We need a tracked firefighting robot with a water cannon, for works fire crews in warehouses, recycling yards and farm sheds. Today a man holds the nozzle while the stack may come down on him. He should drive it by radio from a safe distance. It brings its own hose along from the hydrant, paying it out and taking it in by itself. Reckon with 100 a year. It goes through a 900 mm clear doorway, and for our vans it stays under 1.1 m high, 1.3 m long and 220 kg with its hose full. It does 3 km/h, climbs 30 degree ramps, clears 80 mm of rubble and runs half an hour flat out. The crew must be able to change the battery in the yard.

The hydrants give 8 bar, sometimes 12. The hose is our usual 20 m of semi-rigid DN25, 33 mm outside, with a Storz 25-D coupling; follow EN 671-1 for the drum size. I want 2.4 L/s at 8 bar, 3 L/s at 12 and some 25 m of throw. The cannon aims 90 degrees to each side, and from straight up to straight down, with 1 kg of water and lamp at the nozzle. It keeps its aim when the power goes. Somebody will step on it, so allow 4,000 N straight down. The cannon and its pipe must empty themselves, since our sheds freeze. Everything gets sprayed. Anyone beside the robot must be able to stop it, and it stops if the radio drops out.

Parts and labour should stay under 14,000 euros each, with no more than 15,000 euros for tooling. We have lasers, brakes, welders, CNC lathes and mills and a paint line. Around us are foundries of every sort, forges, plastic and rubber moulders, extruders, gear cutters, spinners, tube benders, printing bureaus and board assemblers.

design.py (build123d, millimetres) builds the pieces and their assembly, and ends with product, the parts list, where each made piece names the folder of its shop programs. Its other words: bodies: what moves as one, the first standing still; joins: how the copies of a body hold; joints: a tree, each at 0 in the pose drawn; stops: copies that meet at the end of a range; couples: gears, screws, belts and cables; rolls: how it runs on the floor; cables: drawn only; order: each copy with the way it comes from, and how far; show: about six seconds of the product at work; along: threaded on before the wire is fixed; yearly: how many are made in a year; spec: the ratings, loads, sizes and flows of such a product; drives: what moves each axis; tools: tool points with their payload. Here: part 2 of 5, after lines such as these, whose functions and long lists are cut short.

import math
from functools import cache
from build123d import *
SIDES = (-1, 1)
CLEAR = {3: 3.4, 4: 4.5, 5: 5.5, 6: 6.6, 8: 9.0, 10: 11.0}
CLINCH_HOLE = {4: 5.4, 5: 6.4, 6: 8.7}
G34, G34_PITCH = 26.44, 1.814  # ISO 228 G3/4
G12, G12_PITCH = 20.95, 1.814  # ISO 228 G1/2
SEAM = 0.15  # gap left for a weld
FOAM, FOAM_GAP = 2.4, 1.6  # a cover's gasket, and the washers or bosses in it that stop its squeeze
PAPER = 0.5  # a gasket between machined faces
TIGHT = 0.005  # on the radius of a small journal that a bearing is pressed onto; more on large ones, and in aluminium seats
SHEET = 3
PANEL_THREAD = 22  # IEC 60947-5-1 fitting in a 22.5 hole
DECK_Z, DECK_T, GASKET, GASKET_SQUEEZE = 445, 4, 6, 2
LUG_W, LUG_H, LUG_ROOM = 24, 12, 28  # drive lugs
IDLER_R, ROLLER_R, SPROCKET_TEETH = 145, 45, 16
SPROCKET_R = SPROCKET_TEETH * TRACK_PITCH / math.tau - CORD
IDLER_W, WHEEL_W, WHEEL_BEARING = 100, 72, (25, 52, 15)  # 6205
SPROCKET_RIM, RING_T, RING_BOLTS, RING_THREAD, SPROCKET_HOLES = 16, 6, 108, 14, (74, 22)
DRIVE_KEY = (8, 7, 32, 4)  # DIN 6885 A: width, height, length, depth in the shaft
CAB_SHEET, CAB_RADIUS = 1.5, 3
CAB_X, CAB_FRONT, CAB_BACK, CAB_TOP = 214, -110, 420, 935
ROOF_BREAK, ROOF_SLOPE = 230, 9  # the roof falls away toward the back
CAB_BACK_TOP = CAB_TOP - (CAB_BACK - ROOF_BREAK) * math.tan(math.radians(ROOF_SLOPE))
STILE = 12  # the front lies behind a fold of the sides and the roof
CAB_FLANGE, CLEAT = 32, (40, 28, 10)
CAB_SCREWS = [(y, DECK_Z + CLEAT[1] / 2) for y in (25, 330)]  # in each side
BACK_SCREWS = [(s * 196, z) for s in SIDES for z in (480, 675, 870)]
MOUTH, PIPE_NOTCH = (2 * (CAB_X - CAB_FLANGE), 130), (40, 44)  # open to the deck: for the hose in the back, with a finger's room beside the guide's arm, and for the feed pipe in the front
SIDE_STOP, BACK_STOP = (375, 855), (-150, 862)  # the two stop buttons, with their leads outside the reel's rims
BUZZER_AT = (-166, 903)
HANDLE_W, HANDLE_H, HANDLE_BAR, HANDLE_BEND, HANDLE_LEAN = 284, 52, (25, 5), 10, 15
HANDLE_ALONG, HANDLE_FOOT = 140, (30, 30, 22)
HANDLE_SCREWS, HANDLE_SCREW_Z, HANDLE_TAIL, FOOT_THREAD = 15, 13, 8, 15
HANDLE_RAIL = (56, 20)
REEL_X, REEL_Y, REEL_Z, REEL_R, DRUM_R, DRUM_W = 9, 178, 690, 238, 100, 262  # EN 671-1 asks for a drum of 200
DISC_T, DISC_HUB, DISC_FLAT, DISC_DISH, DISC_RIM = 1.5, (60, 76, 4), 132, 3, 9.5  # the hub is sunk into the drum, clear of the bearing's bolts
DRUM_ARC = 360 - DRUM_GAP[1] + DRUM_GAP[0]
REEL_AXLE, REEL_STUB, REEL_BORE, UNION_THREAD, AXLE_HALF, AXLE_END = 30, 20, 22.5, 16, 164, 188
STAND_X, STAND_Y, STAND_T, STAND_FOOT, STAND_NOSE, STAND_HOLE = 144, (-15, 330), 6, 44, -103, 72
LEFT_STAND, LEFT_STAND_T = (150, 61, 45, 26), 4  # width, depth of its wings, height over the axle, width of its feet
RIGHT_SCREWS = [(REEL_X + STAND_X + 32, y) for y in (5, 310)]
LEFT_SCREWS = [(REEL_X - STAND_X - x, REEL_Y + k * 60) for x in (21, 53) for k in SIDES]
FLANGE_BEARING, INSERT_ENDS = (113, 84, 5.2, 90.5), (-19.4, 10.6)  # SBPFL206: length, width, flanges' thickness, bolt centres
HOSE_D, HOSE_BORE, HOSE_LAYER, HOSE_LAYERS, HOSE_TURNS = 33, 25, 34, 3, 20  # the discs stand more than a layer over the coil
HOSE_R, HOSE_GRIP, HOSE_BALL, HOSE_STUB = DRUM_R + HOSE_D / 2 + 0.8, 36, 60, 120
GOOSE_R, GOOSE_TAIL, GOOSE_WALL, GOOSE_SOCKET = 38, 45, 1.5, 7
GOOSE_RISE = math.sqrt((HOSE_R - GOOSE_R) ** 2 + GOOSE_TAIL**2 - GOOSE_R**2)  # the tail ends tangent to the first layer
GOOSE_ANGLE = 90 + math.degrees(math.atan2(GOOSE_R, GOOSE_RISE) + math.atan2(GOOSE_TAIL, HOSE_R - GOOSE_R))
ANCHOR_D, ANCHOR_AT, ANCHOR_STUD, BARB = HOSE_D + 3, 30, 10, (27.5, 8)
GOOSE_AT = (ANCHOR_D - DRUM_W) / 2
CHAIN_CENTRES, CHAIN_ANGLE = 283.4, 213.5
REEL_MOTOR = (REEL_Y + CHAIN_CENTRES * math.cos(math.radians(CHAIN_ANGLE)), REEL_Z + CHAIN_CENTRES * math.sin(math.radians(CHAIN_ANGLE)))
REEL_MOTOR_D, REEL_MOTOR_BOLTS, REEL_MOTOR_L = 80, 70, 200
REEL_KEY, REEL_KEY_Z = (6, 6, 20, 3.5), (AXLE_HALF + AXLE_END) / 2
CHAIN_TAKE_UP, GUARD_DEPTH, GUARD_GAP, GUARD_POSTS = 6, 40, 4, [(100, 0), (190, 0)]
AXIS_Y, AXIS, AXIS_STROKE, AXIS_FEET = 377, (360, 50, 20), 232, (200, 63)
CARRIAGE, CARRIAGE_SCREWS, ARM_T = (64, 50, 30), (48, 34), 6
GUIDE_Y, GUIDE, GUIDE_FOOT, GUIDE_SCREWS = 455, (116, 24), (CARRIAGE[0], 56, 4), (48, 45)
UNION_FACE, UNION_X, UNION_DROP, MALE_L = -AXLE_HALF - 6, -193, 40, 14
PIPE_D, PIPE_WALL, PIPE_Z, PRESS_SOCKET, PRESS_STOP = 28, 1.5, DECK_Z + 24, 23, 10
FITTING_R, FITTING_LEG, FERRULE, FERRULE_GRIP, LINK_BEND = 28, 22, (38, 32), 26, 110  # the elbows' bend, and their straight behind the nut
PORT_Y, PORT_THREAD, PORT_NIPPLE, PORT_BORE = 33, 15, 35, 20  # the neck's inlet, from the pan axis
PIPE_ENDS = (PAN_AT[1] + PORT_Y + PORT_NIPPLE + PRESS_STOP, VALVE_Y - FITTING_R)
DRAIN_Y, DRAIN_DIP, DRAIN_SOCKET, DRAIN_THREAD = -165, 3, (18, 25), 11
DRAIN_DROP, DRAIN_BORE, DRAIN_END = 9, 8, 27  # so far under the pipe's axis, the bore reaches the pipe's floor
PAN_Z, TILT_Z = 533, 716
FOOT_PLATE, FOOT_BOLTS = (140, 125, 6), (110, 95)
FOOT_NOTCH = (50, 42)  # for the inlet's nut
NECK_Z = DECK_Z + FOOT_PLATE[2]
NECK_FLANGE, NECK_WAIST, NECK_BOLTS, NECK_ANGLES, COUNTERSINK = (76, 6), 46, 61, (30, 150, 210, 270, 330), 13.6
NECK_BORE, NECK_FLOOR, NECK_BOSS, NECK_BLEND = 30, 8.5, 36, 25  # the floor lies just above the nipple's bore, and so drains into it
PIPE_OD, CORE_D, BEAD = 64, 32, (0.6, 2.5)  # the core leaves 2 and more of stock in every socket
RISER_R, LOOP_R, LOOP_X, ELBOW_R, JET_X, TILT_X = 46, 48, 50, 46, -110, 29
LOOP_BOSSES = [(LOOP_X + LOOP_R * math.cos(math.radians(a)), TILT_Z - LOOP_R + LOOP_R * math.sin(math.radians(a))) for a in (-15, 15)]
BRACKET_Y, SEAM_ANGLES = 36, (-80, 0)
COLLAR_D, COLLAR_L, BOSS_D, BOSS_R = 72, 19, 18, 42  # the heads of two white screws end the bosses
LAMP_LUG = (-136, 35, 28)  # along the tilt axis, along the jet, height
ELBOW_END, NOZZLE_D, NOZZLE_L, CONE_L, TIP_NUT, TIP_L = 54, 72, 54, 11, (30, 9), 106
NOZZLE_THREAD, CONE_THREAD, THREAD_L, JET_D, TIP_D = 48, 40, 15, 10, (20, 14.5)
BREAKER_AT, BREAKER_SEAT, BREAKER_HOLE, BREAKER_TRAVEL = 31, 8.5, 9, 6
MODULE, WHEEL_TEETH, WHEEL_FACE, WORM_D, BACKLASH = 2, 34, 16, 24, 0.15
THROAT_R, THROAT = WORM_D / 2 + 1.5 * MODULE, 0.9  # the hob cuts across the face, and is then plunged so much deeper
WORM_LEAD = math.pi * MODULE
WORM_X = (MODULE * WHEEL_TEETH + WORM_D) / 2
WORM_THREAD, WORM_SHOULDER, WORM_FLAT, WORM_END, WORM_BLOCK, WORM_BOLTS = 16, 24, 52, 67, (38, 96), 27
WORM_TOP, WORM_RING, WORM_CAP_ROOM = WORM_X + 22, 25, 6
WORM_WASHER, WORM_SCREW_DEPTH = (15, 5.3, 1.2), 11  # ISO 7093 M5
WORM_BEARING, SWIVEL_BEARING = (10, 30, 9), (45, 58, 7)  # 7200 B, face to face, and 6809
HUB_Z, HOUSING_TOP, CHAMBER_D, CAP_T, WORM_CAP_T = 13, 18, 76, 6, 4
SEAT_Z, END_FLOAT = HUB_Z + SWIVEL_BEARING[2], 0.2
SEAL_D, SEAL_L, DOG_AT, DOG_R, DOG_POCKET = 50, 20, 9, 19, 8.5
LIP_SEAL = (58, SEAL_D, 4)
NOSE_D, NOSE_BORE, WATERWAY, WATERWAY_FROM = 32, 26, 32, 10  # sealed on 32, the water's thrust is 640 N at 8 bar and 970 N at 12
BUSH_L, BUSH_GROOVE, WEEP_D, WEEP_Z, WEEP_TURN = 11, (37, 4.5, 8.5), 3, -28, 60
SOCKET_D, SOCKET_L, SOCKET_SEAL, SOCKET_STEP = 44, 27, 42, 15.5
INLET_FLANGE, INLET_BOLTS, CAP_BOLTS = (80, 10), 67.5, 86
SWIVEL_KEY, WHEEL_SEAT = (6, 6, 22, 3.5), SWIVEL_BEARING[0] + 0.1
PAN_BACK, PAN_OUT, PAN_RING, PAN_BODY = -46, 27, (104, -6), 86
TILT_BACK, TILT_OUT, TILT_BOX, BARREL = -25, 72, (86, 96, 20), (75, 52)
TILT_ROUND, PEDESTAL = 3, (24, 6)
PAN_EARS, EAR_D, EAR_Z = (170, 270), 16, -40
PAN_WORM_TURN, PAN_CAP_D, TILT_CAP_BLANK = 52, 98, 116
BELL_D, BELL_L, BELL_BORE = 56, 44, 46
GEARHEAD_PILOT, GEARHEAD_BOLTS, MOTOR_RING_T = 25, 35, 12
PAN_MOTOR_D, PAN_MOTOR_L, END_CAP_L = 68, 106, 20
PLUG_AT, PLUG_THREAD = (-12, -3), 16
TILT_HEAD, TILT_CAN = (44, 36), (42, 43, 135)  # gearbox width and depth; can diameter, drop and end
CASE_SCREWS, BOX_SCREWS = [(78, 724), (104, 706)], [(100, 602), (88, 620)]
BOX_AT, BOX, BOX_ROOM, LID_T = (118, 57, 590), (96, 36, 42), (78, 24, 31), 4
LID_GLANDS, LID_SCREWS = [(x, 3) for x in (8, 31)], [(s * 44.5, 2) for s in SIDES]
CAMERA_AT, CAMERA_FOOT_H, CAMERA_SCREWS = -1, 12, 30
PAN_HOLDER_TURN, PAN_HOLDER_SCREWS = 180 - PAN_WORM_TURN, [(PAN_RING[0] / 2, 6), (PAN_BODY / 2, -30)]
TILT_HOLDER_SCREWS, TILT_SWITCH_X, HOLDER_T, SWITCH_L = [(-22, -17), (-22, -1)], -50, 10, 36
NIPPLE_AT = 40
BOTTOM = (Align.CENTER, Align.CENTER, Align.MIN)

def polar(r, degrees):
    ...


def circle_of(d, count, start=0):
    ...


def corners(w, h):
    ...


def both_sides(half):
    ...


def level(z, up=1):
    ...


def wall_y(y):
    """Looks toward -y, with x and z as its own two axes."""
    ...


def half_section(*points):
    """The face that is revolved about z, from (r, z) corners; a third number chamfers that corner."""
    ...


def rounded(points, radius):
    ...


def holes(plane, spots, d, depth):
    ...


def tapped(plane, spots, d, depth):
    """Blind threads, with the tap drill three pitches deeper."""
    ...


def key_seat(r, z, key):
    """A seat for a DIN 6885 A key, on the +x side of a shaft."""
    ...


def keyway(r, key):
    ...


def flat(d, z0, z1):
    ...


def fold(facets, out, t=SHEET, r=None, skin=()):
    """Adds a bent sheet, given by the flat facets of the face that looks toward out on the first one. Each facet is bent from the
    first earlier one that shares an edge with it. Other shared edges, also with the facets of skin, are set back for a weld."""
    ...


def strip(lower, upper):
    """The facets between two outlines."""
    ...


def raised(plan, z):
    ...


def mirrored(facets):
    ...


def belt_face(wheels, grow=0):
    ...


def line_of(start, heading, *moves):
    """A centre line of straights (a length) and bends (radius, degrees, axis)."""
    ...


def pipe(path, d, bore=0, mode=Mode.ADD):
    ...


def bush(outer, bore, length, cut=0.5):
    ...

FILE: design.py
@cache
def sprocket_gap():
    """The room for one drive lug, on the +x side."""
    return belt_face([(SPROCKET_R - 9.5, 0, 5.5), (SPROCKET_R + 6, 0, 10.5)])


def sprocket_blank():
    r, end = WHEEL_BEARING[0] / 2 + 0.02, LUG_ROOM + SPROCKET_RIM
    return half_section((r, 0, 0.5), (SPROCKET_R, 0), (SPROCKET_R, end, 1.5), (r, end, 0.5))


def make_sprocket():
    """z = 0 is its inner face. The teeth stand on the outer rim, and a ring is screwed to their open side."""
    with BuildPart() as sprocket:
        revolve(sprocket_blank(), Axis.Z)
        with BuildSketch(), PolarLocations(0, SPROCKET_TEETH):
            add(sprocket_gap())
        extrude(amount=LUG_ROOM, mode=Mode.SUBTRACT)
        holes(level(0, -1), circle_of(SPROCKET_HOLES[0], 8, 22.5), SPROCKET_HOLES[1], LUG_ROOM + SPROCKET_RIM)
        tapped(level(0, -1), circle_of(RING_BOLTS, 4, 45), 6, RING_THREAD)
        keyway(WHEEL_BEARING[0] / 2, DRIVE_KEY)
    return sprocket.part


def make_sprocket_ring():
    with BuildPart() as ring:
        Cylinder(SPROCKET_R, RING_T, align=BOTTOM)
        holes(level(RING_T), [(0, 0)], RING_BOLTS - 22, RING_T)
        holes(level(RING_T), circle_of(RING_BOLTS, 4, 45), CLEAR[6], RING_T)
    return ring.part


# Cabinet and reel

ROOF = Plane((0, ROOF_BREAK, CAB_TOP), x_dir=(1, 0, 0), z_dir=(0, *polar(1, 90 - ROOF_SLOPE)))
FOOT_X = HANDLE_W / 2 - HANDLE_BAR[1] - HANDLE_FOOT[0] / 2
HANDLE_FEET = [(s * FOOT_X, HANDLE_ALONG) for s in SIDES]
HANDLE_SEAT = Pos(Z=HANDLE_SCREW_Z) * Rot(X=-HANDLE_LEAN)  # from the middle of a foot's underside


def cabinet_facets():
    """The roof with its lip, and the right side with its two stiles."""
    x, front, inner = CAB_X, CAB_FRONT, CAB_X - CAB_FLANGE
    eave, ridge, back = (x, front, CAB_TOP), (x, ROOF_BREAK, CAB_TOP), (x, CAB_BACK, CAB_BACK_TOP)
    head, heel, toe, mitre = (x, CAB_BACK, CAB_BACK_TOP - 6), (x, CAB_BACK, DECK_Z), (x, front, DECK_Z), (x - STILE, front, CAB_TOP - STILE)
    roof = [both_sides([eave, ridge]), both_sides([ridge, back]), both_sides([eave, mitre])]
    return roof, [[eave, ridge, back, head, heel, toe], [head, heel, (inner, *heel[1:]), (inner, *head[1:])], [eave, toe, (x - STILE, *toe[1:]), mitre]]


def make_cabinet_roof():
    facets, side = cabinet_facets()
    with BuildPart() as roof:
        fold(facets, (0, 0, 1), CAB_SHEET, CAB_RADIUS, skin=[*facets, *side, *mirrored(side)])
        holes(ROOF, HANDLE_FEET, CLEAR[6], CAB_SHEET)
    return roof.part


def cabinet_side(way):
    roof, facets = cabinet_facets()
    with BuildPart() as side:
        fold(facets if way > 0 else mirrored(facets), (way, 0, 0), CAB_SHEET, CAB_RADIUS, skin=roof)
        holes(Plane.YZ.offset(CAB_X), CAB_SCREWS, CLEAR[6] + 0.5, 2 * CAB_X)
        holes(wall_y(CAB_BACK - CAB_SHEET), BACK_SCREWS, CLINCH_HOLE[5], CAB_SHEET)
        if way > 0:
            holes(Plane.YZ.offset(CAB_X), [SIDE_STOP], PANEL_THREAD + 0.5, CAB_SHEET)
    return side.part


def make_left_cabinet_side():
    return cabinet_side(-1)


def make_right_cabinet_side():
    return cabinet_side(1)


def notch_at_deck(size, radius):
    with BuildSketch() as gap, Locations((0, DECK_Z)):
        RectangleRounded(size[0], 2 * size[1], radius)
    extrude(gap.sketch, CAB_SHEET, mode=Mode.SUBTRACT)


def make_cabinet_front():
    """Welded from inside behind the stiles and the roof's lip, so that a seam shows all round."""
    inset = CAB_SHEET + CAB_RADIUS + 0.5
    with BuildPart() as front:
        with BuildSketch(), Locations((0, (DECK_Z + CAB_TOP - inset) / 2)):
            RectangleRounded(2 * (CAB_X - inset), CAB_TOP - inset - DECK_Z, 2)
        extrude(amount=CAB_SHEET)
        notch_at_deck(PIPE_NOTCH, 19)
        holes(level(CAB_SHEET), [BUZZER_AT], 16.5, CAB_SHEET)
    return front.part


def make_cabinet_back():
    low, high = DECK_Z + 2, CAB_BACK_TOP - 2
    with BuildPart() as back:
        with BuildSketch():
            with Locations((0, (low + high) / 2)):
                RectangleRounded(2 * CAB_X - 6, high - low, 5)
            with Locations((0, 780)), GridLocations(110, 16, 3, 5):
                SlotOverall(90, 6, mode=Mode.SUBTRACT)
        extrude(amount=CAB_SHEET)
        holes(level(CAB_SHEET), BACK_SCREWS, CLEAR[5] + 0.5, CAB_SHEET)
        notch_at_deck(MOUTH, 20)
        holes(level(CAB_SHEET), [BACK_STOP], PANEL_THREAD + 0.5, CAB_SHEET)
    return back.part


ARM_THREADS = [(x, GUIDE_Y - AXIS_Y + y) for x, y in corners(*GUIDE_SCREWS)]


def make_guide_arm():
    """Reaches from the carriage through the cabinet's back to the roller guide; y = 0 is the middle of the carriage."""
    with BuildPart() as arm:
        with BuildSketch(), Locations((0, -CARRIAGE[1] / 2)):
            RectangleRounded(CARRIAGE[0], GUIDE_Y - AXIS_Y + (CARRIAGE[1] + GUIDE_FOOT[1]) / 2, 4, align=(Align.CENTER, Align.MIN))
        extrude(amount=ARM_T)
        holes(level(ARM_T), corners(*CARRIAGE_SCREWS), CLEAR[5], ARM_T)
        holes(level(ARM_T), ARM_THREADS, 5, ARM_T)
    return arm.part


def handle_path():
    """z = 0 is the height of its screws."""
    half, leg = (HANDLE_W - HANDLE_BAR[1]) / 2, HANDLE_TAIL + HANDLE_H - HANDLE_SCREW_Z - HANDLE_BAR[1] / 2 - HANDLE_BEND
    bend = (HANDLE_BEND, 90, (0, 1, 0))
    return line_of((-half, 0, -HANDLE_TAIL), (0, 0, 1), leg, bend, 2 * (half - HANDLE_BEND), bend, leg)


HANDLE_HOLES = [(k * HANDLE_SCREWS / 2, 0) for k in SIDES]


def make_handle():
    path = handle_path()
    with BuildPart() as handle:
        with BuildSketch(Plane(path @ 0, x_dir=(0, 1, 0), z_dir=path % 0)) as bar:
            Rectangle(*HANDLE_BAR)
        sweep(bar.sketch, path)
        holes(Plane.YZ.offset(HANDLE_W / 2), HANDLE_HOLES, CLEAR[5], HANDLE_W)
    return handle.part


def make_handle_rail():
    """A channel under the roof that carries the handle's load to both sides."""
    x, (wide, deep) = CAB_X - CAB_SHEET - SEAM, HANDLE_RAIL
    with BuildPart() as rail:
        fold([both_sides([(x, k * wide / 2, 0) for k in SIDES]), *(both_sides([(x, k * wide / 2, z) for z in (0, -deep)]) for k in SIDES)], (0, 0, 1))
        holes(level(0), [(s * FOOT_X, 0) for s in SIDES], CLEAR[6], SHEET)
    return rail.part


def foot_outline():
    with BuildSketch() as outline:
        RectangleRounded(*HANDLE_FOOT[:2], 2)
    return outline.sketch


FOOT_SIDE = Plane(HANDLE_SEAT * Plane.YZ.offset(HANDLE_FOOT[0] / 2).location)


def make_handle_foot():
    """The handle's two holes go right through, so that one piece serves both sides."""
    with BuildPart() as foot:
        extrude(foot_outline(), HANDLE_FOOT[2])
        holes(FOOT_SIDE, HANDLE_HOLES, 5, HANDLE_FOOT[0])
        tapped(level(0, -1), [(0, 0)], 6, FOOT_THREAD)
    return foot.part


CHAIN_LINE = Pos(REEL_Y, REEL_Z) * Rot(Z=CHAIN_ANGLE)  # x runs from the reel to its motor
GUARD_SCREWS = [(CHAIN_LINE * Pos(*at)).position for at in GUARD_POSTS]
REEL_MOTOR_SCREWS = circle_of(REEL_MOTOR_BOLTS, 4, CHAIN_ANGLE)  # clear of the chain, so that a key reaches them


def bearing_holes(wall, t):
    holes(wall, [(REEL_Y, REEL_Z)], STAND_HOLE, t)
    holes(wall, [(REEL_Y + k * FLANGE_BEARING[3] / 2, REEL_Z) for k in SIDES], CLEAR[10], t)


def make_left_reel_stand():
    """A channel with a foot folded from each wing, which takes the reel's weight sideways: 0.5 mm at 265 N.
    The link hose's ferrule lies loosely in a notch of the front wing, and so keeps the union from turning."""
    (wide, deep, head, toe), t = LEFT_STAND, LEFT_STAND_T
    x, front, rear, top = REEL_X - STAND_X, REEL_Y - wide / 2, REEL_Y + wide / 2, REEL_Z + head
    web, rim = ([(at, front, top), (at, front, DECK_Z), (at, rear, DECK_Z), (at, rear, top)] for at in (x, x - deep))
    wings = [strip(web, rim)[k] for k in (0, 2)]
    feet = [[(x - u, y + k * v, DECK_Z) for u, v in ((0, 0), (deep, 0), (deep, toe), (3 * t, toe), (3 * t, 2.5 * t))] for y, k in ((front, 1), (rear, -1))]
    with BuildPart() as stand:
        fold([web, *wings, *feet], (1, 0, 0), t)
        bearing_holes(Plane.YZ.offset(x), t)
        holes(level(DECK_Z + t), LEFT_SCREWS, CLEAR[6], t)
        with BuildSketch(wall_y(front)), Locations((REEL_X + UNION_X - deep / 2, REEL_Z)):
            SlotCenterToCenter(deep, FERRULE[0] + 4)
        extrude(amount=-t, mode=Mode.SUBTRACT)
        with BuildSketch(Plane.YZ.offset(x)), Locations((REEL_Y, (DECK_Z + REEL_Z) / 2 - 10)):
            SlotOverall(130, 70, rotation=90)
        extrude(amount=-t, mode=Mode.SUBTRACT)
    return stand.part


def make_right_reel_stand():
    """Backs the chain guard, and has slots in which the motor is set to tension the chain."""
    x, (front, rear), sill = REEL_X + STAND_X, STAND_Y, DECK_Z + 35
    wall, head = Plane.YZ.offset(x + STAND_T), [(REEL_Y + y, REEL_Z + z) for y, z in ((80, 30), (38, 82), (-35, 82))]
    web = [(front, DECK_Z), (rear, DECK_Z), (rear, sill), *head, (STAND_NOSE, REEL_MOTOR[1] + 55), (STAND_NOSE, DECK_Z + 30)]
    foot = [(x, front, DECK_Z), (x, rear, DECK_Z), (x + STAND_FOOT, rear, DECK_Z), (x + STAND_FOOT, front, DECK_Z)]
    with BuildPart() as stand:
        fold([[(x, *p) for p in web], foot], (-1, 0, 0), STAND_T, 1.5 * STAND_T)
        extrude(wall * rounded([(10, sill), (rear - 35, sill), (250, REEL_Z - 60)], 16), -STAND_T, mode=Mode.SUBTRACT)
        bearing_holes(wall, STAND_T)
        holes(level(DECK_Z + STAND_T), RIGHT_SCREWS, CLEAR[6], STAND_T)
        with BuildSketch(wall), Locations(REEL_MOTOR):
            SlotCenterToCenter(CHAIN_TAKE_UP, 26, CHAIN_ANGLE)
            with Locations(*REEL_MOTOR_SCREWS):
                SlotCenterToCenter(CHAIN_TAKE_UP, 6, CHAIN_ANGLE)
        extrude(amount=-STAND_T, mode=Mode.SUBTRACT)
        holes(wall, GUARD_SCREWS, 5, STAND_T)
    return stand.part


def make_chain_guard():
    """A tray over both chain wheels; x runs from the reel to its motor, and z = 0 is the stand's face."""
    half = [(CHAIN_CENTRES + 36, 29), (-31, 79), (-74, 31)]
    face, rim = (raised([*half, *((u, -v) for u, v in reversed(half))], z) for z in (GUARD_DEPTH + CAB_SHEET, GUARD_GAP))
    with BuildPart() as guard:
        fold([face, *strip(face + face[:1], rim + rim[:1])], (0, 0, 1), CAB_SHEET)
        holes(level(GUARD_DEPTH + CAB_SHEET), GUARD_POSTS, CLEAR[5], CAB_SHEET)
    return guard.part


def make_reel_axle():
    """Hollow from the union at its -z end to the gooseneck; the chain wheel is keyed to the other end."""
    r, back, step, end = REEL_AXLE / 2, -AXLE_HALF, AXLE_HALF, AXLE_END
    with BuildPart() as axle:
        revolve(half_section((0, back), (r - 0.02, back, 0.5), (r - 0.02, step), (REEL_STUB / 2, step), (REEL_STUB / 2, end, 1), (0, end)), Axis.Z)
        holes(level(back, -1), [(0, 0)], 24, UNION_THREAD)
        holes(level(back, -1), [(0, 0)], REEL_BORE, GOOSE_AT + 15 - back)
        holes(Plane((0, r, GOOSE_AT), z_dir=(0, 1, 0)), [(0, 0)], 20, r)
        holes(Plane((0, r, GOOSE_AT), z_dir=(0, 1, 0)), [(0, 0)], HOSE_BORE + 0.2, GOOSE_SOCKET)
        key_seat(REEL_STUB / 2, REEL_KEY_Z, REEL_KEY)
    return axle.part


def disc_line():
    """A disc's outer face, from the axle to the edge of its rim; the hose lies against z = 0."""
    (hub, slope, sunk), t = DISC_HUB, DISC_T
    with BuildLine(Plane.XZ) as line:
        FilletPolyline((REEL_AXLE / 2 + 0.1, t - sunk), (hub, t - sunk), (slope, t), (DISC_FLAT, t), (REEL_R - t, t + DISC_DISH), (REEL_R - t, DISC_RIM), radius=3 * t)
    return line.wire()


ANCHOR_HOLE = (Vector(HOSE_R, -ANCHOR_AT).length, 0)


def make_reel_disc():
    """Spun with a dish and a rim that turns away from the hose: 170 MPa and 2.7 mm with 170 N against it at the top layer."""
    with BuildPart() as disc:
        with BuildSketch(Plane.XZ):
            with BuildLine():
                offset(Plane.XZ.to_local_coords(disc_line()), DISC_T, side=Side.RIGHT)
            make_face()
        revolve(axis=Axis.Z)
        holes(level(DISC_T), [ANCHOR_HOLE], CLEAR[6] + 1, DISC_T)
    return disc.part


def make_reel_drum():
    """Rolled, with a gap for the gooseneck."""
    with BuildPart() as drum:
        revolve(half_section((DRUM_R - CAB_SHEET, 0), (DRUM_R, 0), (DRUM_R, DRUM_W), (DRUM_R - CAB_SHEET, DRUM_W)), Axis.Z, DRUM_ARC)
    return drum.part


def gooseneck_path():
    return line_of((0, REEL_AXLE / 2 - GOOSE_SOCKET, 0), (0, 1, 0), GOOSE_RISE - REEL_AXLE / 2 + GOOSE_SOCKET, (GOOSE_R, GOOSE_ANGLE, (0, 0, 1)), GOOSE_TAIL)


def make_gooseneck():
    with BuildPart() as neck:
        pipe(gooseneck_path(), HOSE_BORE, HOSE_BORE - 2 * GOOSE_WALL)
    return neck.part


def make_hose_barb():
    """Welded round the gooseneck's end, so that the hose can't slip off under its clamp."""
    bore, (d, length) = HOSE_BORE / 2 + 0.05, BARB
    with BuildPart() as barb:
        revolve(half_section((bore, 0), (d / 2, 0), (d / 2, 2), (bore + 0.6, length), (bore, length)), Axis.Z)
    return barb.part


DRAIN_X, DRAIN_Z = polar(DRAIN_DROP, -90 - DRAIN_DIP)
DRAIN_SEAT = Plane((DRAIN_X, DRAIN_Y, DRAIN_Z), x_dir=(0, 1, 0), z_dir=(math.cos(math.radians(DRAIN_DIP)), 0, -math.sin(math.radians(DRAIN_DIP))))


def make_feed_pipe():
    """Lies along y, from the neck's union to the valve's elbow. Its drain empties onto the open deck, in front of the cabinet."""
    with BuildPart() as feed:
        pipe(line_of((0, PIPE_ENDS[0], 0), (0, 1, 0), PIPE_ENDS[1] - PIPE_ENDS[0]), PIPE_D, PIPE_D - 2 * PIPE_WALL)
        holes(DRAIN_SEAT.offset(PIPE_D / 2), [(0, 0)], DRAIN_BORE, PIPE_D / 2)
    return feed.part


# Monitor

CAP_SCREWS = [polar(CAP_BOLTS / 2, a) for a in (60, 120, 240, 300)]
INLET_SCREWS = circle_of(INLET_BOLTS, 6, 30)
PAN_INLET_SCREWS = INLET_SCREWS[1:]  # the hole over the inlet stays open past the neck's flat, and drains the gear chamber
NECK_SCREWS = [polar(NECK_BOLTS / 2, a) for a in NECK_ANGLES]
NECK_PORT = Plane((0, PORT_Y, PIPE_Z - NECK_Z), x_dir=(1, 0, 0), z_dir=(0, 1, 0))
WORM_SCREWS = corners(WORM_BOLTS, WORM_BOLTS)
PAN_HOLDER_PLANES = [Plane((*polar(r, PAN_HOLDER_TURN), z), z_dir=(*polar(1, PAN_HOLDER_TURN), 0)) for r, z in PAN_HOLDER_SCREWS]
TILT_UNDERSIDE = Plane((-TILT_BOX[0] / 2, 0, 0), x_dir=(0, 1, 0), z_dir=(-1, 0, 0))
# What gets past a running seal runs out through a weep hole, short of the bearings and gears.
PAN_WEEP = Plane((*polar(PAN_BODY / 2, WEEP_TURN), WEEP_Z), z_dir=(*polar(1, WEEP_TURN), 0))
NECK_WEEP = Plane((*polar(SWIVEL_BEARING[1] / 2, WEEP_TURN + PAN_WORM_TURN), PAN_Z + WEEP_Z - NECK_Z), z_dir=(*polar(1, WEEP_TURN + PAN_WORM_TURN), 0))
LOOP_WEEP = Plane((TILT_X - WEEP_Z, INLET_FLANGE[0] / 2, TILT_Z - (SEAL_D - WEEP_D) / 2), z_dir=(0, 1, 0))
WORM_HALF = WORM_BLOCK[1] / 2
WORM_FACE = WORM_HALF + PAPER  # where cap, bell and motor bear on their gaskets
WORM_SPIGOT = WORM_FACE - WORM_SHOULDER - WORM_BEARING[2] - END_FLOAT / 4


def worm_axis(way):
    """On the worm's axis in a swivel housing: z toward the motor, x toward the wheel."""
    return Plane((WORM_X, 0, 0), x_dir=(-1, 0, 0), z_dir=(0, way, 0))


def make_foot_plate():
    t, (wide, front) = FOOT_PLATE[2], FOOT_NOTCH
    with BuildPart() as plate:
        with BuildSketch():
            RectangleRounded(*FOOT_PLATE[:2], 6)
            with Locations((0, front)):
                RectangleRounded(wide, wide, 6, align=(Align.CENTER, Align.MIN), mode=Mode.SUBTRACT)
        extrude(amount=t)
        holes(level(t), corners(*FOOT_BOLTS), CLEAR[8], t)
        with Locations(level(0, -1)), Locations(*((x, -y) for x, y in NECK_SCREWS)):
            CounterSinkHole(CLEAR[6] / 2, COUNTERSINK / 2, t, 90)
    return plate.part


NECK_SHOULDER, NECK_TOP = PAN_Z + PAN_BACK - NECK_Z, PAN_Z - SEAT_Z - NECK_Z
WAIST_Z = (NECK_FLANGE[1], NECK_SHOULDER - INLET_FLANGE[1])


def neck_blank():
    flange, rim, spigot, bore, step = NECK_FLANGE[0] / 2, INLET_FLANGE[0] / 2, SWIVEL_BEARING[1] / 2 - 0.02, NECK_BORE / 2, NECK_TOP - SEAL_L - 1
    return half_section((0, 0), (flange, 0, 0.5), (flange, WAIST_Z[1]), (rim, WAIST_Z[1]), (rim, NECK_SHOULDER, 0.5), (spigot, NECK_SHOULDER), (spigot, NECK_TOP, 0.5),
                        (SEAL_D / 2, NECK_TOP, 1), (SEAL_D / 2, step), (bore, step), (bore, NECK_FLOOR), (0, NECK_FLOOR))


def neck_waist():
    """Round in front, and drawn out behind into the inlet's boss."""
    with BuildSketch() as waist:
        Circle(NECK_WAIST / 2)
        Rectangle(NECK_BOSS, NECK_FLANGE[0], align=(Align.CENTER, Align.MIN))
        fillet(waist.vertices().filter_by_position(Axis.Y, 1, NECK_WAIST / 2), NECK_BLEND)
    return waist.sketch


def make_neck():
    """Carries the pan housing on its top flange. Its spigot backs the lower bearing and holds the seal's bush. The water comes in from behind."""
    with BuildPart() as neck:
        revolve(neck_blank(), Axis.Z)
        with BuildSketch(level(WAIST_Z[0])):
            Circle(INLET_FLANGE[0] / 2 + 1)
            add(neck_waist(), mode=Mode.SUBTRACT)
        extrude(amount=WAIST_Z[1] - WAIST_Z[0], mode=Mode.SUBTRACT)
        split(bisect_by=NECK_PORT, keep=Keep.BOTTOM)
        holes(NECK_PORT, [(0, 0)], G34, PORT_THREAD)
        holes(NECK_PORT, [(0, 0)], PORT_BORE, PORT_Y)
        holes(level(WAIST_Z[0]), NECK_SCREWS, CLEAR[6], WAIST_Z[0])
        holes(level(NECK_SHOULDER) * Rot(Z=PAN_WORM_TURN), PAN_INLET_SCREWS, 4, INLET_FLANGE[1])
        holes(NECK_WEEP, [(0, 0)], WEEP_D, 6)
    return neck.part


def make_seal_bush():
    """Glued into neck and loop, and holds the O-ring still, so that water and seal meet only stainless steel."""
    outer, bore, (groove, low, high) = SEAL_D / 2 - 0.03, NOSE_D / 2 + 0.1, BUSH_GROOVE
    with BuildPart() as insert:
        revolve(half_section((bore, 0, 0.3), (outer, 0, 0.5), (outer, BUSH_L, 0.5), (bore, BUSH_L, 0.5), (bore, high), (groove / 2, high), (groove / 2, low), (bore, low)), Axis.Z)
    return insert.part


def swivel_bores(back):
    """Gear chamber, bearing seat, worm bore and their screw holes, alike in both housings."""
    holes(level(HOUSING_TOP), [(0, 0)], CHAMBER_D, HOUSING_TOP + HUB_Z)
    holes(level(-HUB_Z), [(0, 0)], SWIVEL_BEARING[1], -HUB_Z - back)
    holes(level(-HUB_Z), INLET_SCREWS, CLEAR[4], -HUB_Z - back)
    tapped(level(HOUSING_TOP), CAP_SCREWS, 4, 8)
    holes(worm_axis(1).offset(WORM_HALF), [(0, 0)], WORM_BEARING[1], WORM_BLOCK[1])
    for way in SIDES:
        tapped(worm_axis(way).offset(WORM_HALF), WORM_SCREWS, 4, 10)


def pan_outline(d, block=True):
    """A round body with the worm's block on its side and, under the ring, two ears."""
    ears = [Rot(Z=a + 180) * Pos(-PAN_BODY / 2) for a in PAN_EARS] * (d == PAN_BODY)
    on_circle = lambda v, centre, across: abs((Vector(v) - centre).length - across / 2) < 0.01
    with BuildSketch() as outline:
        Circle(d / 2)
        for ear in ears:
            with Locations(ear):
                Circle(EAR_D / 2)
        if block:
            Polygon((-22, -30), (18, -WORM_HALF), (WORM_TOP, -WORM_HALF), (WORM_TOP, WORM_HALF), (18, WORM_HALF), (-22, 30), align=None)
        fillet(outline.vertices().filter_by(lambda v: v.Y and (on_circle(v, Vector(), d) or any(on_circle(v, ear.position, EAR_D) for ear in ears))), 11)
        if block:
            fillet(outline.vertices().group_by(Axis.X)[-1], 2)
    return outline.sketch


def make_pan_housing():
    with BuildPart() as housing:
        with Locations((0, 0, PAN_BACK)):
            Cylinder(PAN_BODY / 2, HOUSING_TOP - PAN_BACK, align=BOTTOM)
        extrude(level(EAR_Z) * pan_outline(PAN_BODY, block=False), HOUSING_TOP - EAR_Z)
        for d, z in ((PAN_BODY, -WORM_BLOCK[0] / 2), PAN_RING):
            extrude(level(z) * pan_outline(d), HOUSING_TOP - z)
        swivel_bores(PAN_BACK)
        for plane in PAN_HOLDER_PLANES:
            tapped(plane, [(0, 0)], 4, 7.5)
        holes(Plane.YZ.offset(WORM_TOP), [(0, 0)], 6, WORM_TOP - WORM_X)
        holes(PAN_WEEP, [(0, 0)], WEEP_D + 1, PAN_BODY / 2)
    return housing.part


def tilt_outline():
    high, deep, corner = TILT_BOX
    with BuildSketch() as outline, Locations((-high / 2, 0)):
        Rectangle(WORM_TOP + high / 2, deep, align=(Align.MIN, Align.CENTER))
        fillet(outline.vertices().group_by(Axis.X)[0], corner)
        fillet(outline.vertices().group_by(Axis.X)[-1], 4)
    return outline.sketch


PEDESTAL_SLOPE = [(WORM_TOP - PEDESTAL[0], TILT_BACK), (WORM_TOP, TILT_BACK + PEDESTAL[1])]

def make_tilt_housing():
    with BuildPart() as housing:
        extrude(level(TILT_BACK) * tilt_outline(), HOUSING_TOP - TILT_BACK)
        fillet(housing.faces().sort_by(Axis.Z)[0].edges(), TILT_ROUND)
        with BuildSketch(Plane.XZ):
            Polygon(*PEDESTAL_SLOPE, (WORM_TOP, TILT_BACK), align=None)
        extrude(amount=WORM_HALF, both=True, mode=Mode.SUBTRACT)
        swivel_bores(TILT_BACK)
        holes(Plane.YZ.offset(WORM_TOP), [(k * CAMERA_SCREWS / 2, CAMERA_AT) for k in SIDES], 4, WORM_TOP - WORM_X)
        holes(wall_y(-WORM_HALF), [PLUG_AT], PLUG_THREAD, 18)
        tapped(TILT_UNDERSIDE, [(y, -z) for y, z in TILT_HOLDER_SCREWS], 4, 7)
    return housing.part


def cap_section(flange, boss, end):
    """With the upper bearing's seat in one end and the lip seal's in the other."""
    seat, spigot, under, top, bore = SWIVEL_BEARING[1] / 2, CHAMBER_D / 2 - 0.05, HOUSING_TOP + PAPER, HOUSING_TOP + CAP_T, SEAL_D / 2 + 1
    lip, floor = LIP_SEAL[0] / 2, end - LIP_SEAL[2]
    return half_section((seat, HUB_Z + 0.5, 0.5), (spigot, HUB_Z + 0.5, 0.5), (spigot, under), (flange / 2, under), (flange / 2, top), (boss / 2, top), (boss / 2, end, 1), (lip, end, 0.5),
                        (lip, floor), (bore, floor), (bore, SEAT_Z + END_FLOAT), (seat, SEAT_Z + END_FLOAT))


def paper_gasket(outline, bore, screws, d):
    with BuildPart() as gasket:
        extrude(outline, PAPER)
        holes(level(PAPER), [(0, 0)], bore, PAPER)
        holes(level(PAPER), screws, CLEAR[d], PAPER)
    return gasket.part


def make_cap_gasket():
    """Fits under the pan cap and the tilt cap alike."""
    return paper_gasket(Circle(PAN_CAP_D / 2) & RectangleRounded(*TILT_BOX), CHAMBER_D, CAP_SCREWS, 4)


def make_worm_gasket():
    """Seals an end of a worm's bore, and shims its bearings."""
    return paper_gasket(RectangleRounded(2 * HOUSING_TOP, 2 * HOUSING_TOP, 4), WORM_BEARING[1], WORM_SCREWS, 4)


def make_pan_cap():
    with BuildPart() as cap:
        revolve(cap_section(PAN_CAP_D, PIPE_OD + 6, PAN_OUT - 1), Axis.Z)
        holes(level(HOUSING_TOP + CAP_T), CAP_SCREWS, CLEAR[4], CAP_T)
    return cap.part


def tilt_cap_blank():
    return cap_section(TILT_CAP_BLANK, *BARREL)


def make_tilt_cap():
    with BuildPart() as cap:
        revolve(tilt_cap_blank(), Axis.Z)
        with BuildSketch():
            RectangleRounded(*TILT_BOX)
        extrude(amount=BARREL[1], mode=Mode.INTERSECT)
        fillet(cap.faces().filter_by_position(Axis.Z, HOUSING_TOP + CAP_T, HOUSING_TOP + CAP_T + 0.1)[0].outer_wire().edges(), TILT_ROUND)
        holes(level(HOUSING_TOP + CAP_T), CAP_SCREWS, CLEAR[4], CAP_T)
        holes(Plane.YZ.offset(BARREL[0] / 2), [(0, NIPPLE_AT)], 6, 14)
    return cap.part


def spindle(out):
    """The turning waterway. Its nose runs in an O-ring; two set screws of the casting seat in the pockets of its outlet end."""
    collar, journal, spigot, bore = SEAL_D / 2 - 0.5, SWIVEL_BEARING[0] / 2 + 1.5 * TIGHT, SOCKET_D / 2 - 0.03, WATERWAY / 2
    land, groove, back, step, end = SOCKET_SEAL / 2 - 0.05, SOCKET_SEAL / 2 - 2.5, -SEAT_Z - SEAL_L, out + SOCKET_STEP - 0.5, out + SOCKET_L
    with BuildPart() as tube:
        revolve(half_section((NOSE_BORE / 2, back, 0.7), (NOSE_D / 2, back, 1), (NOSE_D / 2, -SEAT_Z - 4), (collar, -SEAT_Z - 4, 0.5), (collar, -SEAT_Z), (journal, -SEAT_Z), (journal, SEAT_Z + 1),
                             (journal - 0.03, SEAT_Z + 2), (journal - 0.03, out - 1), (spigot, out - 0.5), (spigot, step, 0.5), (land, step), (land, end - 7), (groove, end - 7), (groove, end - 3), (land, end - 3),
                             (land, end, 0.7), (bore, end, 1), (bore, WATERWAY_FROM + 6), (NOSE_BORE / 2, WATERWAY_FROM)), Axis.Z)
        key_seat(SWIVEL_BEARING[0] / 2, 0, SWIVEL_KEY)
        for way in SIDES:
            holes(Plane((way * journal, 0, out + DOG_AT), z_dir=(way, 0, 0)), [(0, 0)], DOG_POCKET, journal - DOG_R)
    return tube.part


def make_pan_spindle():
    return spindle(PAN_OUT)


def make_tilt_spindle():
    return spindle(TILT_OUT)


def make_pan_sleeve():
    return bush(SEAL_D, SWIVEL_BEARING[0] + 0.1, PAN_OUT - SEAT_Z, 0.3)


def make_tilt_sleeve():
    return bush(SEAL_D, SWIVEL_BEARING[0] + 0.1, TILT_OUT - SEAT_Z, 0.3)


WHEEL_R = MODULE * WHEEL_TEETH / 2


def throat_width(rise):
    """Half the width over which the teeth lie less than so far out from their middle."""
    return math.sqrt(THROAT_R**2 - (THROAT_R - rise) ** 2)


def throat_rise(z):
    """How far the teeth stand out at z, as they wrap round the worm."""
    return min(THROAT_R - math.sqrt(THROAT_R**2 - z**2), THROAT)


def wheel_blank():
    bore, tip, rim, hub = WHEEL_SEAT / 2, WHEEL_R + MODULE + 0.25, WHEEL_R + MODULE + 0.7, 29
    side = [(tip, 2), (rim, 5), (rim, WHEEL_FACE / 2), (hub, WHEEL_FACE / 2), (hub, HUB_Z - 1), (SEAL_D / 2, HUB_Z - 1), (SEAL_D / 2, HUB_Z), (bore, HUB_Z, 0.5)]
    return half_section(*side, *((r, -z, *cut) for r, z, *cut in reversed(side)))


def tooth_gap(z):
    """The involute gap beside the tooth on +x, in the plane z."""
    pressure, rise = math.radians(20), throat_rise(z)
    base, root, over = WHEEL_R * math.cos(pressure), WHEEL_R - 1.25 * MODULE + rise, WHEEL_R + 1.6 * MODULE
    involute = lambda r: math.tan(math.acos(min(base / r, 1))) - math.acos(min(base / r, 1))
    half = lambda r: (WORM_LEAD / 4 - rise * math.tan(pressure)) / WHEEL_R - involute(WHEEL_R) + involute(r)
    middle = math.pi / WHEEL_TEETH + z * MODULE / WORM_D / WHEEL_R
    left, right = ([(*polar(r, math.degrees(middle + way * half(r))), z) for r in (root, (root + over) / 2, over)] for way in SIDES)
    return Face(Wire([Edge.make_three_point_arc(*left), Edge.make_line(left[2], right[2]), Edge.make_three_point_arc(*right[::-1]), Edge.make_line(right[0], left[0])]))


def make_worm_wheel():
    """Throated, so that it bears on the worm along a line: 340 MPa at 40 N m."""
    inner, outer = throat_width(THROAT), WHEEL_FACE / 2 + 0.2
    gap = loft([tooth_gap(k * inner / 2) for k in range(-2, 3)]) + [loft([tooth_gap(way * inner), tooth_gap(way * outer)]) for way in SIDES]
    with BuildPart() as wheel:
        revolve(wheel_blank(), Axis.Z)
        with PolarLocations(0, WHEEL_TEETH):
            add(gap, mode=Mode.SUBTRACT)
        keyway(SWIVEL_BEARING[0] / 2, SWIVEL_KEY)
    return wheel.part


WORM_TIP, WORM_ROOT = WORM_D / 2 + MODULE, WORM_D / 2 - 1.35 * MODULE


def worm_gap(r):
    """Width of the worm's groove at a radius."""
    return WORM_LEAD / 2 + BACKLASH + 2 * (r - WORM_D / 2) * math.tan(math.radians(20))


WORM_TAIL = 0.3 - WORM_SHOULDER - WORM_BEARING[2]  # stops short, so that the washer clamps the bearing


def worm_blank(stock=0):
    """With stock on the journals, which are ground."""
    tight, slip, neck, seat = WORM_BEARING[0] / 2 + TIGHT + stock, WORM_BEARING[0] / 2 - 2 * TIGHT + stock, 7.5, WORM_SHOULDER + WORM_BEARING[2]
    return half_section((0, WORM_TAIL), (slip, WORM_TAIL, 0.5), (slip, -WORM_SHOULDER), (neck, -WORM_SHOULDER), (neck, -WORM_THREAD, 1), (WORM_TIP, -WORM_THREAD, 1.5), (WORM_TIP, WORM_THREAD, 1.5), (neck, WORM_THREAD, 1),
                        (neck, WORM_SHOULDER), (tight, WORM_SHOULDER), (tight, seat + 1), (tight - 0.03, seat + 2), (tight - 0.03, WORM_END, 0.5), (0, WORM_END))


def make_worm():
    """Single start, right hand; at z = 0 the groove lies on +x. The far bearing is a sliding fit under a screw. With that screw out, the worm
    unscrews toward its motor with the other bearing, and wheel and spindle lift out for a new running seal."""
    over = WORM_TIP + 0.3
    groove = half_section(*((r, way * worm_gap(r) / 2) for r, way in ((WORM_ROOT, -1), (over, -1), (over, 1), (WORM_ROOT, 1))))
    turn = Solid.sweep(groove, Wire([Edge.make_helix(WORM_LEAD, WORM_LEAD, WORM_D / 2)]), is_frenet=True)
    with BuildPart() as worm:
        revolve(Rot(Z=100) * worm_blank(), Axis.Z)
        for k in range(-3, 3):
            add(Pos(Z=k * WORM_LEAD) * turn, mode=Mode.SUBTRACT)
        flat(WORM_BEARING[0], WORM_FLAT, WORM_END)
        tapped(level(WORM_TAIL, -1), [(0, 0)], 5, WORM_SCREW_DEPTH)
    return worm.part


def worm_spigot(z):
    """The corners of a sleeve that reaches down from z to a worm bearing's outer ring."""
    return [(WORM_RING / 2, z - WORM_SPIGOT), (WORM_BEARING[1] / 2 - 0.03, z - WORM_SPIGOT, 0.5), (WORM_BEARING[1] / 2 - 0.03, z)]


def worm_cap_outline():
    half = WORM_BLOCK[0] / 2
    return rounded([(-half, -18), (half, -21), (half, 21), (-half, 18)], 4)


def make_worm_cap():
    with BuildPart() as cap:
        extrude(worm_cap_outline(), WORM_CAP_T)
        revolve(half_section(*worm_spigot(0), (0, 0), (0, WORM_CAP_ROOM - WORM_SPIGOT), (WORM_RING / 2, WORM_CAP_ROOM - WORM_SPIGOT)), Axis.Z)
        holes(level(WORM_CAP_T), WORM_SCREWS, CLEAR[4], WORM_CAP_T)
    return cap.part


def make_worm_sleeve():
    with BuildPart() as sleeve:
        revolve(half_section(*worm_spigot(0), (WORM_RING / 2, 0)), Axis.Z)
    return sleeve.part


BELL_ANGLES = (90, 180, 270)
BELL_SCREWS = [Plane((*polar(BELL_D / 2, a), BELL_L - MOTOR_RING_T / 2), z_dir=(*polar(1, a), 0)) for a in BELL_ANGLES]


def make_motor_bell():
    """Holds the pan motor by its ring, round the coupling; z = 0 lies on the housing's gasket. It ends short of the motor, for a gasket there."""
    end = BELL_L - FOAM_GAP
    with BuildPart() as bell:
        revolve(half_section(*worm_spigot(0), (24, 0), (24, 4), (BELL_D / 2, 4, 1), (BELL_D / 2, end, 0.3), (BELL_BORE / 2, end, 0.5), (BELL_BORE / 2, 8), (WORM_RING / 2, 8)), Axis.Z)
        holes(level(8), WORM_SCREWS, CLEAR[4], 8)
        for plane in BELL_SCREWS:
            holes(plane, [(0, 0)], CLEAR[4], 6)
    return bell.part


def make_bell_gasket():
    return ring(BELL_D, BELL_BORE, FOAM)


GEARHEAD_SCREWS, END_CAP_SCREWS = circle_of(GEARHEAD_BOLTS, 4, 45), circle_of(PAN_MOTOR_D - 10, 2, 90)
RING_SEATS = [Plane((*polar(BELL_BORE / 2, a), MOTOR_RING_T / 2), z_dir=(*polar(1, a), 0)) for a in BELL_ANGLES]


def make_motor_ring():
    """Screwed to the gearhead's face, and held in the bell by three screws from outside."""
    with BuildPart() as adapter:
        add(bush(BELL_BORE - 0.06, GEARHEAD_PILOT, MOTOR_RING_T))
        holes(level(MOTOR_RING_T), GEARHEAD_SCREWS, CLEAR[4], MOTOR_RING_T)
        for plane in RING_SEATS:
            holes(plane, [(0, 0)], 4, BELL_BORE / 2)
    return adapter.part


def make_encoder_cap():
    r = PAN_MOTOR_D / 2
    with BuildPart() as cap:
        revolve(half_section((r - 10, 0), (r, 0, 0.5), (r, END_CAP_L, 1.5), (0, END_CAP_L), (0, END_CAP_L - 3), (r - 10, END_CAP_L - 3)), Axis.Z)
        holes(level(END_CAP_L), END_CAP_SCREWS, CLEAR[3], END_CAP_L)
    return cap.part


def make_encoder_gasket():
    return paper_gasket(Circle(PAN_MOTOR_D / 2), PAN_MOTOR_D - 20, END_CAP_SCREWS, 3)


RISER_Z, LOOP_FACE, ELBOW_FACE = PAN_Z + PAN_OUT, TILT_X - TILT_BACK, TILT_X - TILT_OUT
BRACKET_SEAT = Plane((0, BRACKET_Y, 0), x_dir=(1, 0, 0), z_dir=(0, 1, 0))
TILT_LINE = Plane((0, 0, TILT_Z), x_dir=(0, 0, 1), z_dir=(1, 0, 0))  # z runs along the tilt axis


def spindle_socket(z):
    """The bore of a casting for a spindle's outlet end. It is stepped, so that the O-ring clears the set screws' holes."""
    wide, seal, step, floor = SOCKET_D / 2, SOCKET_SEAL / 2, z + SOCKET_STEP, z + SOCKET_L + 0.5
    return half_section((0, z), (wide + 1, z), (wide, z + 1), (wide, step), (seal, step, 0.8), (seal, floor), (0, floor))


def loop_path(start=0, end=0):
    rise = TILT_Z - 2 * LOOP_R - RISER_R - RISER_Z
    return line_of((0, 0, RISER_Z - start), (0, 0, 1), rise + start, (RISER_R, 90, (0, 1, 0)), LOOP_X - RISER_R, (LOOP_R, 180, (0, -1, 0)), *([end] if end else []))


LOOP_SEAMS = [Plane((LOOP_X + x, 0, TILT_Z - LOOP_R + z), x_dir=(0, 1, 0), z_dir=(-z, 0, x)) for x, z in (polar(LOOP_R, a) for a in SEAM_ANGLES)]


def loop_body(stock=0):
    """Adds the loop's outside, with stock on the faces that are milled. It parts at y = 0."""
    face, rim, spigot, mouth = LOOP_FACE - stock, INLET_FLANGE[0] / 2, SWIVEL_BEARING[1] / 2 - 0.02 + stock, TILT_X + SEAT_Z - stock
    pipe(loop_path(), PIPE_OD)
    for seam in LOOP_SEAMS:
        revolve(seam.location * half_section((PIPE_OD / 2 - BEAD[0], -2 * BEAD[1]), (PIPE_OD / 2 + BEAD[0], -0.3), (PIPE_OD / 2 + BEAD[0], 0.3), (PIPE_OD / 2 - BEAD[0], 2 * BEAD[1]), (CORE_D / 2, 0)), Axis(seam.origin, seam.z_dir))
    holes(TILT_LINE.offset(face), [(0, 0)], 2 * rim, 10)
    revolve(TILT_LINE.location * half_section((0, mouth), (spigot, mouth, 0.5), (spigot, face), (rim, face), (rim, LOOP_FACE + 12, 1.5), (24, LOOP_FACE + 17), (0, LOOP_FACE + 18)), Axis((0, 0, TILT_Z), (1, 0, 0)))
    for x, z in LOOP_BOSSES:
        with Locations(Plane((x, 24, z), z_dir=(0, 1, 0))):
            Cone(9, 8, BRACKET_Y - 24, align=BOTTOM)


def make_loop():
    with BuildPart() as loop:
        loop_body()
        pipe(loop_path(end=5), CORE_D, mode=Mode.SUBTRACT)
        revolve(spindle_socket(RISER_Z), Axis.Z, mode=Mode.SUBTRACT)
        mouth = TILT_X + SEAT_Z
        revolve(TILT_LINE.location * half_section((0, mouth), (SEAL_D / 2 + 1, mouth), (SEAL_D / 2, mouth + 1), (SEAL_D / 2, mouth + SEAL_L + 1), (0, mouth + SEAL_L + 1)), Axis((0, 0, TILT_Z), (1, 0, 0)), mode=Mode.SUBTRACT)
        tapped(Plane((LOOP_FACE, 0, TILT_Z), x_dir=(0, 0, 1), z_dir=(-1, 0, 0)), INLET_SCREWS, 4, 9)
        holes(wall_y(-PIPE_OD / 2), [(0, RISER_Z + DOG_AT)], 8, PIPE_OD)
        tapped(BRACKET_SEAT, [(x, -z) for x, z in LOOP_BOSSES], 5, 10)
        holes(LOOP_WEEP, [(0, 0)], WEEP_D, INLET_FLANGE[0] / 2)
    return loop.part


ELBOW_LINE = Plane((0, 0, 0), x_dir=(0, 0, 1), z_dir=(-1, 0, 0))  # z runs along the tilt axis, toward the jet
DOG_X = ELBOW_FACE - DOG_AT
LAMP_SEAT = Plane((LAMP_LUG[0] - 3, LAMP_LUG[2], LAMP_LUG[1]), z_dir=(0, 1, 0))


def elbow_path(start=0, end=0):
    return line_of((ELBOW_FACE + start, 0, 0), (-1, 0, 0), ELBOW_FACE + start - JET_X - ELBOW_R, (ELBOW_R, 90, (0, 1, 0)), ELBOW_END - ELBOW_R + end)


def elbow_body(stock=0):
    """Adds the elbow's outside, with stock on its two ends; x is the tilt axis and z the jet. It parts at y = 0."""
    face, end, (lug_x, lug_z, lug_h) = -ELBOW_FACE - stock, ELBOW_END + stock, LAMP_LUG
    pipe(elbow_path(), PIPE_OD)
    revolve(ELBOW_LINE.location * half_section((0, face), (COLLAR_D / 2, face), (COLLAR_D / 2, -ELBOW_FACE + COLLAR_L), (PIPE_OD / 2 - 2, -ELBOW_FACE + COLLAR_L + 2), (0, -ELBOW_FACE + COLLAR_L + 2)), Axis.X)
    revolve(Pos(JET_X) * half_section((0, ELBOW_END - 7), (PIPE_OD / 2 - 1, ELBOW_END - 7), (PIPE_OD / 2 + 2, ELBOW_END - 5), (PIPE_OD / 2 + 2, end), (0, end)), Axis((JET_X, 0, 0), (0, 0, 1)))
    boss = BOSS_D / 2 - 0.5
    revolve(Pos(DOG_X) * half_section((0, -BOSS_R), (3.5, -BOSS_R), (boss, 2 - BOSS_R), (boss, BOSS_R - 2), (3.5, BOSS_R), (0, BOSS_R)), Axis((DOG_X, 0, 0), (0, 0, 1)))
    with BuildSketch(Plane((lug_x, 0, lug_z), x_dir=(1, 0, 0), z_dir=(0, 1, 0))) as lug:
        SlotOverall(42, 20)
    extrude(lug.sketch, lug_h, taper=3)


def make_elbow():
    with BuildPart() as elbow:
        elbow_body()
        pipe(elbow_path(), CORE_D, mode=Mode.SUBTRACT)
        revolve(ELBOW_LINE.location * spindle_socket(-ELBOW_FACE), Axis.X, mode=Mode.SUBTRACT)
        holes(level(ELBOW_END), [(JET_X, 0)], NOZZLE_THREAD, THREAD_L)
        holes(level(BOSS_R), [(DOG_X, 0)], 8, 2 * BOSS_R)
        tapped(LAMP_SEAT, [(0, 0)], 6, 11)
    return elbow.part


def make_nozzle_body():
    """z = 0 is the elbow's end. The threads of the nozzle are made up with sealant."""
    male, female, r, bore = NOZZLE_THREAD / 2, CONE_THREAD / 2, NOZZLE_D / 2, 18
    with BuildPart() as body:
        revolve(half_section((bore, -12, 1), (male, -12, 1), (male, -3), (male - 1.2, -3), (male - 1.2, 0), (r - 5, 0), (r - 3, 2), (r, NOZZLE_L - 8), (r, NOZZLE_L, 2), (female, NOZZLE_L), (female, NOZZLE_L - THREAD_L),
                             (female + 0.3, NOZZLE_L - THREAD_L), (female + 0.3, NOZZLE_L - THREAD_L - 3), (bore, NOZZLE_L - THREAD_L - 3)), Axis.Z)
    return body.part


def make_nozzle_cone():
    male = CONE_THREAD / 2
    with BuildPart() as cone:
        revolve(half_section((17, -13), (male, -13, 1), (male, -3), (male - 1.2, -3), (male - 1.2, 0), (32, 0, 0.5), (32, 4), (24, CONE_L), (G12 / 2, CONE_L), (G12 / 2, -4), (9.55, -4), (9.55, -5)), Axis.Z)
    return cone.part


def make_tip_nut():
    with BuildPart() as nut:
        revolve(half_section((G12 / 2, 0), (TIP_NUT[0] / 2, 0, 0.5), (TIP_NUT[0] / 2, TIP_NUT[1] - 3), (TIP_NUT[0] / 2 - 3, TIP_NUT[1]), (G12 / 2, TIP_NUT[1])), Axis.Z)
    return nut.part


BREAKER = Plane((0, 0, BREAKER_AT), x_dir=(0, 0, 1), z_dir=(-1, 0, 0))


def make_tip():
    """Smooth-bore tip; z = 0 is the cone's face."""
    root, end = TIP_D[0] / 2 - 1, TIP_NUT[1] + 1
    with BuildPart() as tip:
        revolve(half_section((8, -12), (G12 / 2, -12, 1), (G12 / 2, end), (root, end), (root, end + 3), (TIP_D[0] / 2, end + 3), (TIP_D[1] / 2, TIP_L, 0.5), (JET_D / 2, TIP_L), (JET_D / 2, -9)), Axis.Z)
        holes(BREAKER.offset(12), [(0, 0)], 14, 12 - BREAKER_SEAT)
        holes(BREAKER.offset(BREAKER_SEAT), [(0, 0)], BREAKER_HOLE, BREAKER_SEAT)
    return tip.part


def make_breaker_bush():
    """Silver-soldered into the tip. Guides the pin that is screwed into the jet to break it into spray; z = 0 is the jet's middle."""
    spigot = BREAKER_HOLE / 2 - 0.04
    with BuildPart() as guide:
        revolve(half_section((3, 5.2), (spigot, 5.2, 0.3), (spigot, BREAKER_SEAT), (6.5, BREAKER_SEAT), (6.5, 18, 0.5), (4.3, 18), (4.3, 19.5), (5, 19.5), (5, 26, 0.3), (3.75, 26), (3.75, 23.8), (3.1, 23.8), (3.1, 15), (3, 15)), Axis.Z)
    return guide.part


def make_seal_follower():
    """Clamped on the bush by the nut; it backs the O-ring, and the pin's thread can't pass it."""
    with BuildPart() as follower:
        revolve(half_section((2.6, 26), (4.4, 26), (4.4, 29), (2.6, 29)), Axis.Z)
    return follower.part


def make_breaker_nut():
    with BuildPart() as nut:
        revolve(half_section((5, 20), (7, 20, 0.5), (7, 32, 0.5), (2.6, 32), (2.6, 29), (4.5, 29), (4.5, 26), (5, 26)), Axis.Z)
    return nut.part


def make_breaker_pin():
    with BuildPart() as pin:
        revolve(half_section((0, 5), (3, 5, 1), (3, 22.5), (2.5, 23), (2.5, 48, 0.5), (0, 48)), Axis.Z)
    return pin.part


def make_breaker_grip():
    with BuildPart() as grip:
        revolve(half_section((0, 38), (6, 38, 0.5), (7.5, 46), (7.5, 58), (5, 67, 1), (0, 67)), Axis.Z)
        tapped(level(38, -1), [(0, 0)], 5, 10)
    return grip.part


def plug_wing():
    return belt_face([(0, 0, 14), (-17, 0, 6)])


def make_grease_plug():
    r = PLUG_THREAD / 2
    with BuildPart() as plug:
        extrude(plug_wing(), 8)
        revolve(half_section((0, -9), (r, -9, 1), (r, -2.5), (r - 1.2, -2.5), (r - 1.2, 0), (0, 0)), Axis.Z)
    return plug.part


def make_camera_foot():
    """The camera is aimed on its stud and locked by a nut."""
    end = CAMERA_FOOT_H + 12
    with BuildPart() as foot:
        revolve(half_section((0, 0), (20, 0), (20, 4, 0.5), (4.9, 4), (4.9, 6.5), (6, 6.5), (6, end, 0.8), (0, end)), Axis.Z)
        holes(level(4), [(0, k * CAMERA_SCREWS / 2) for k in SIDES], CLEAR[4], 4)
    return foot.part


PAN_SWITCH_SEAT = Plane((60, 0, PAN_OUT + DOG_AT), z_dir=(1, 0, 0))


def make_pan_switch_holder():
    """Stands on the pan housing's side, x outward; its switch sees the riser's set screws at both ends of the range."""
    with BuildPart() as holder:
        extrude(Plane.XZ * rounded([(38, -42), (55, -42), (60, -16), (72, 0), (72, 22), (60, 27), (60, 45), (50, 45), (50, 26), (38, 26)], 2), 11, both=True)
        for d, top, depth in ((PAN_RING[0], 30, 30 - PAN_RING[1] + 0.3), (PAN_BODY, 0, 50)):
            holes(level(top), [(0, 0)], d, depth)
        for r, z in PAN_HOLDER_SCREWS:
            holes(Plane.YZ.offset(80), [(0, z)], 8, 80 - r - HOLDER_T)
            holes(Plane.YZ.offset(80), [(0, z)], CLEAR[4], 45)
        holes(PAN_SWITCH_SEAT, [(0, 0)], 8.5, HOLDER_T)
    return holder.part


def make_tilt_switch_holder():
    """Hangs under the tilt housing; its switch sees the heads of the elbow's screws at both ends of the range."""
    under = Plane.YZ.offset(-TILT_BOX[0] / 2)
    with BuildPart() as holder:
        extrude(under * rounded([(-29, -24), (-15, -24), (-15, 42), (-9, 48), (9, 48), (9, 58), (-29, 58)], 3), -HOLDER_T)
        extrude(under * rounded([(-9, 48), (9, 48), (9, 58), (-9, 58)], 3), 2 * (TILT_SWITCH_X + TILT_BOX[0] / 2))
        holes(under, TILT_HOLDER_SCREWS, CLEAR[4], HOLDER_T)
        holes(level(58), [(TILT_SWITCH_X, 0)], 8.4, 10)
    return holder.part


def make_monitor_bracket():
    """Carries the motor case and the junction box behind the loop."""
    with BuildPart() as bracket:
        extrude(rounded([(70, 595), (112, 595), (113, 650), (168, 672), (165, 684), (113, 664), (112, 714), (86, 733), (70, 733)], 4), SHEET)
        holes(level(SHEET), LOOP_BOSSES, CLEAR[5], SHEET)
        holes(level(SHEET), CASE_SCREWS + BOX_SCREWS, CLEAR[3], SHEET)
    return bracket.part


CAN_Y, CAN_Z = WORM_FACE + TILT_CAN[0] / 2 + 2, TILT_Z + WORM_X - TILT_CAN[1]
CASE_LEAD = (BOX_AT[0] + LID_GLANDS[1][0], BOX_AT[1] + LID_GLANDS[1][1])
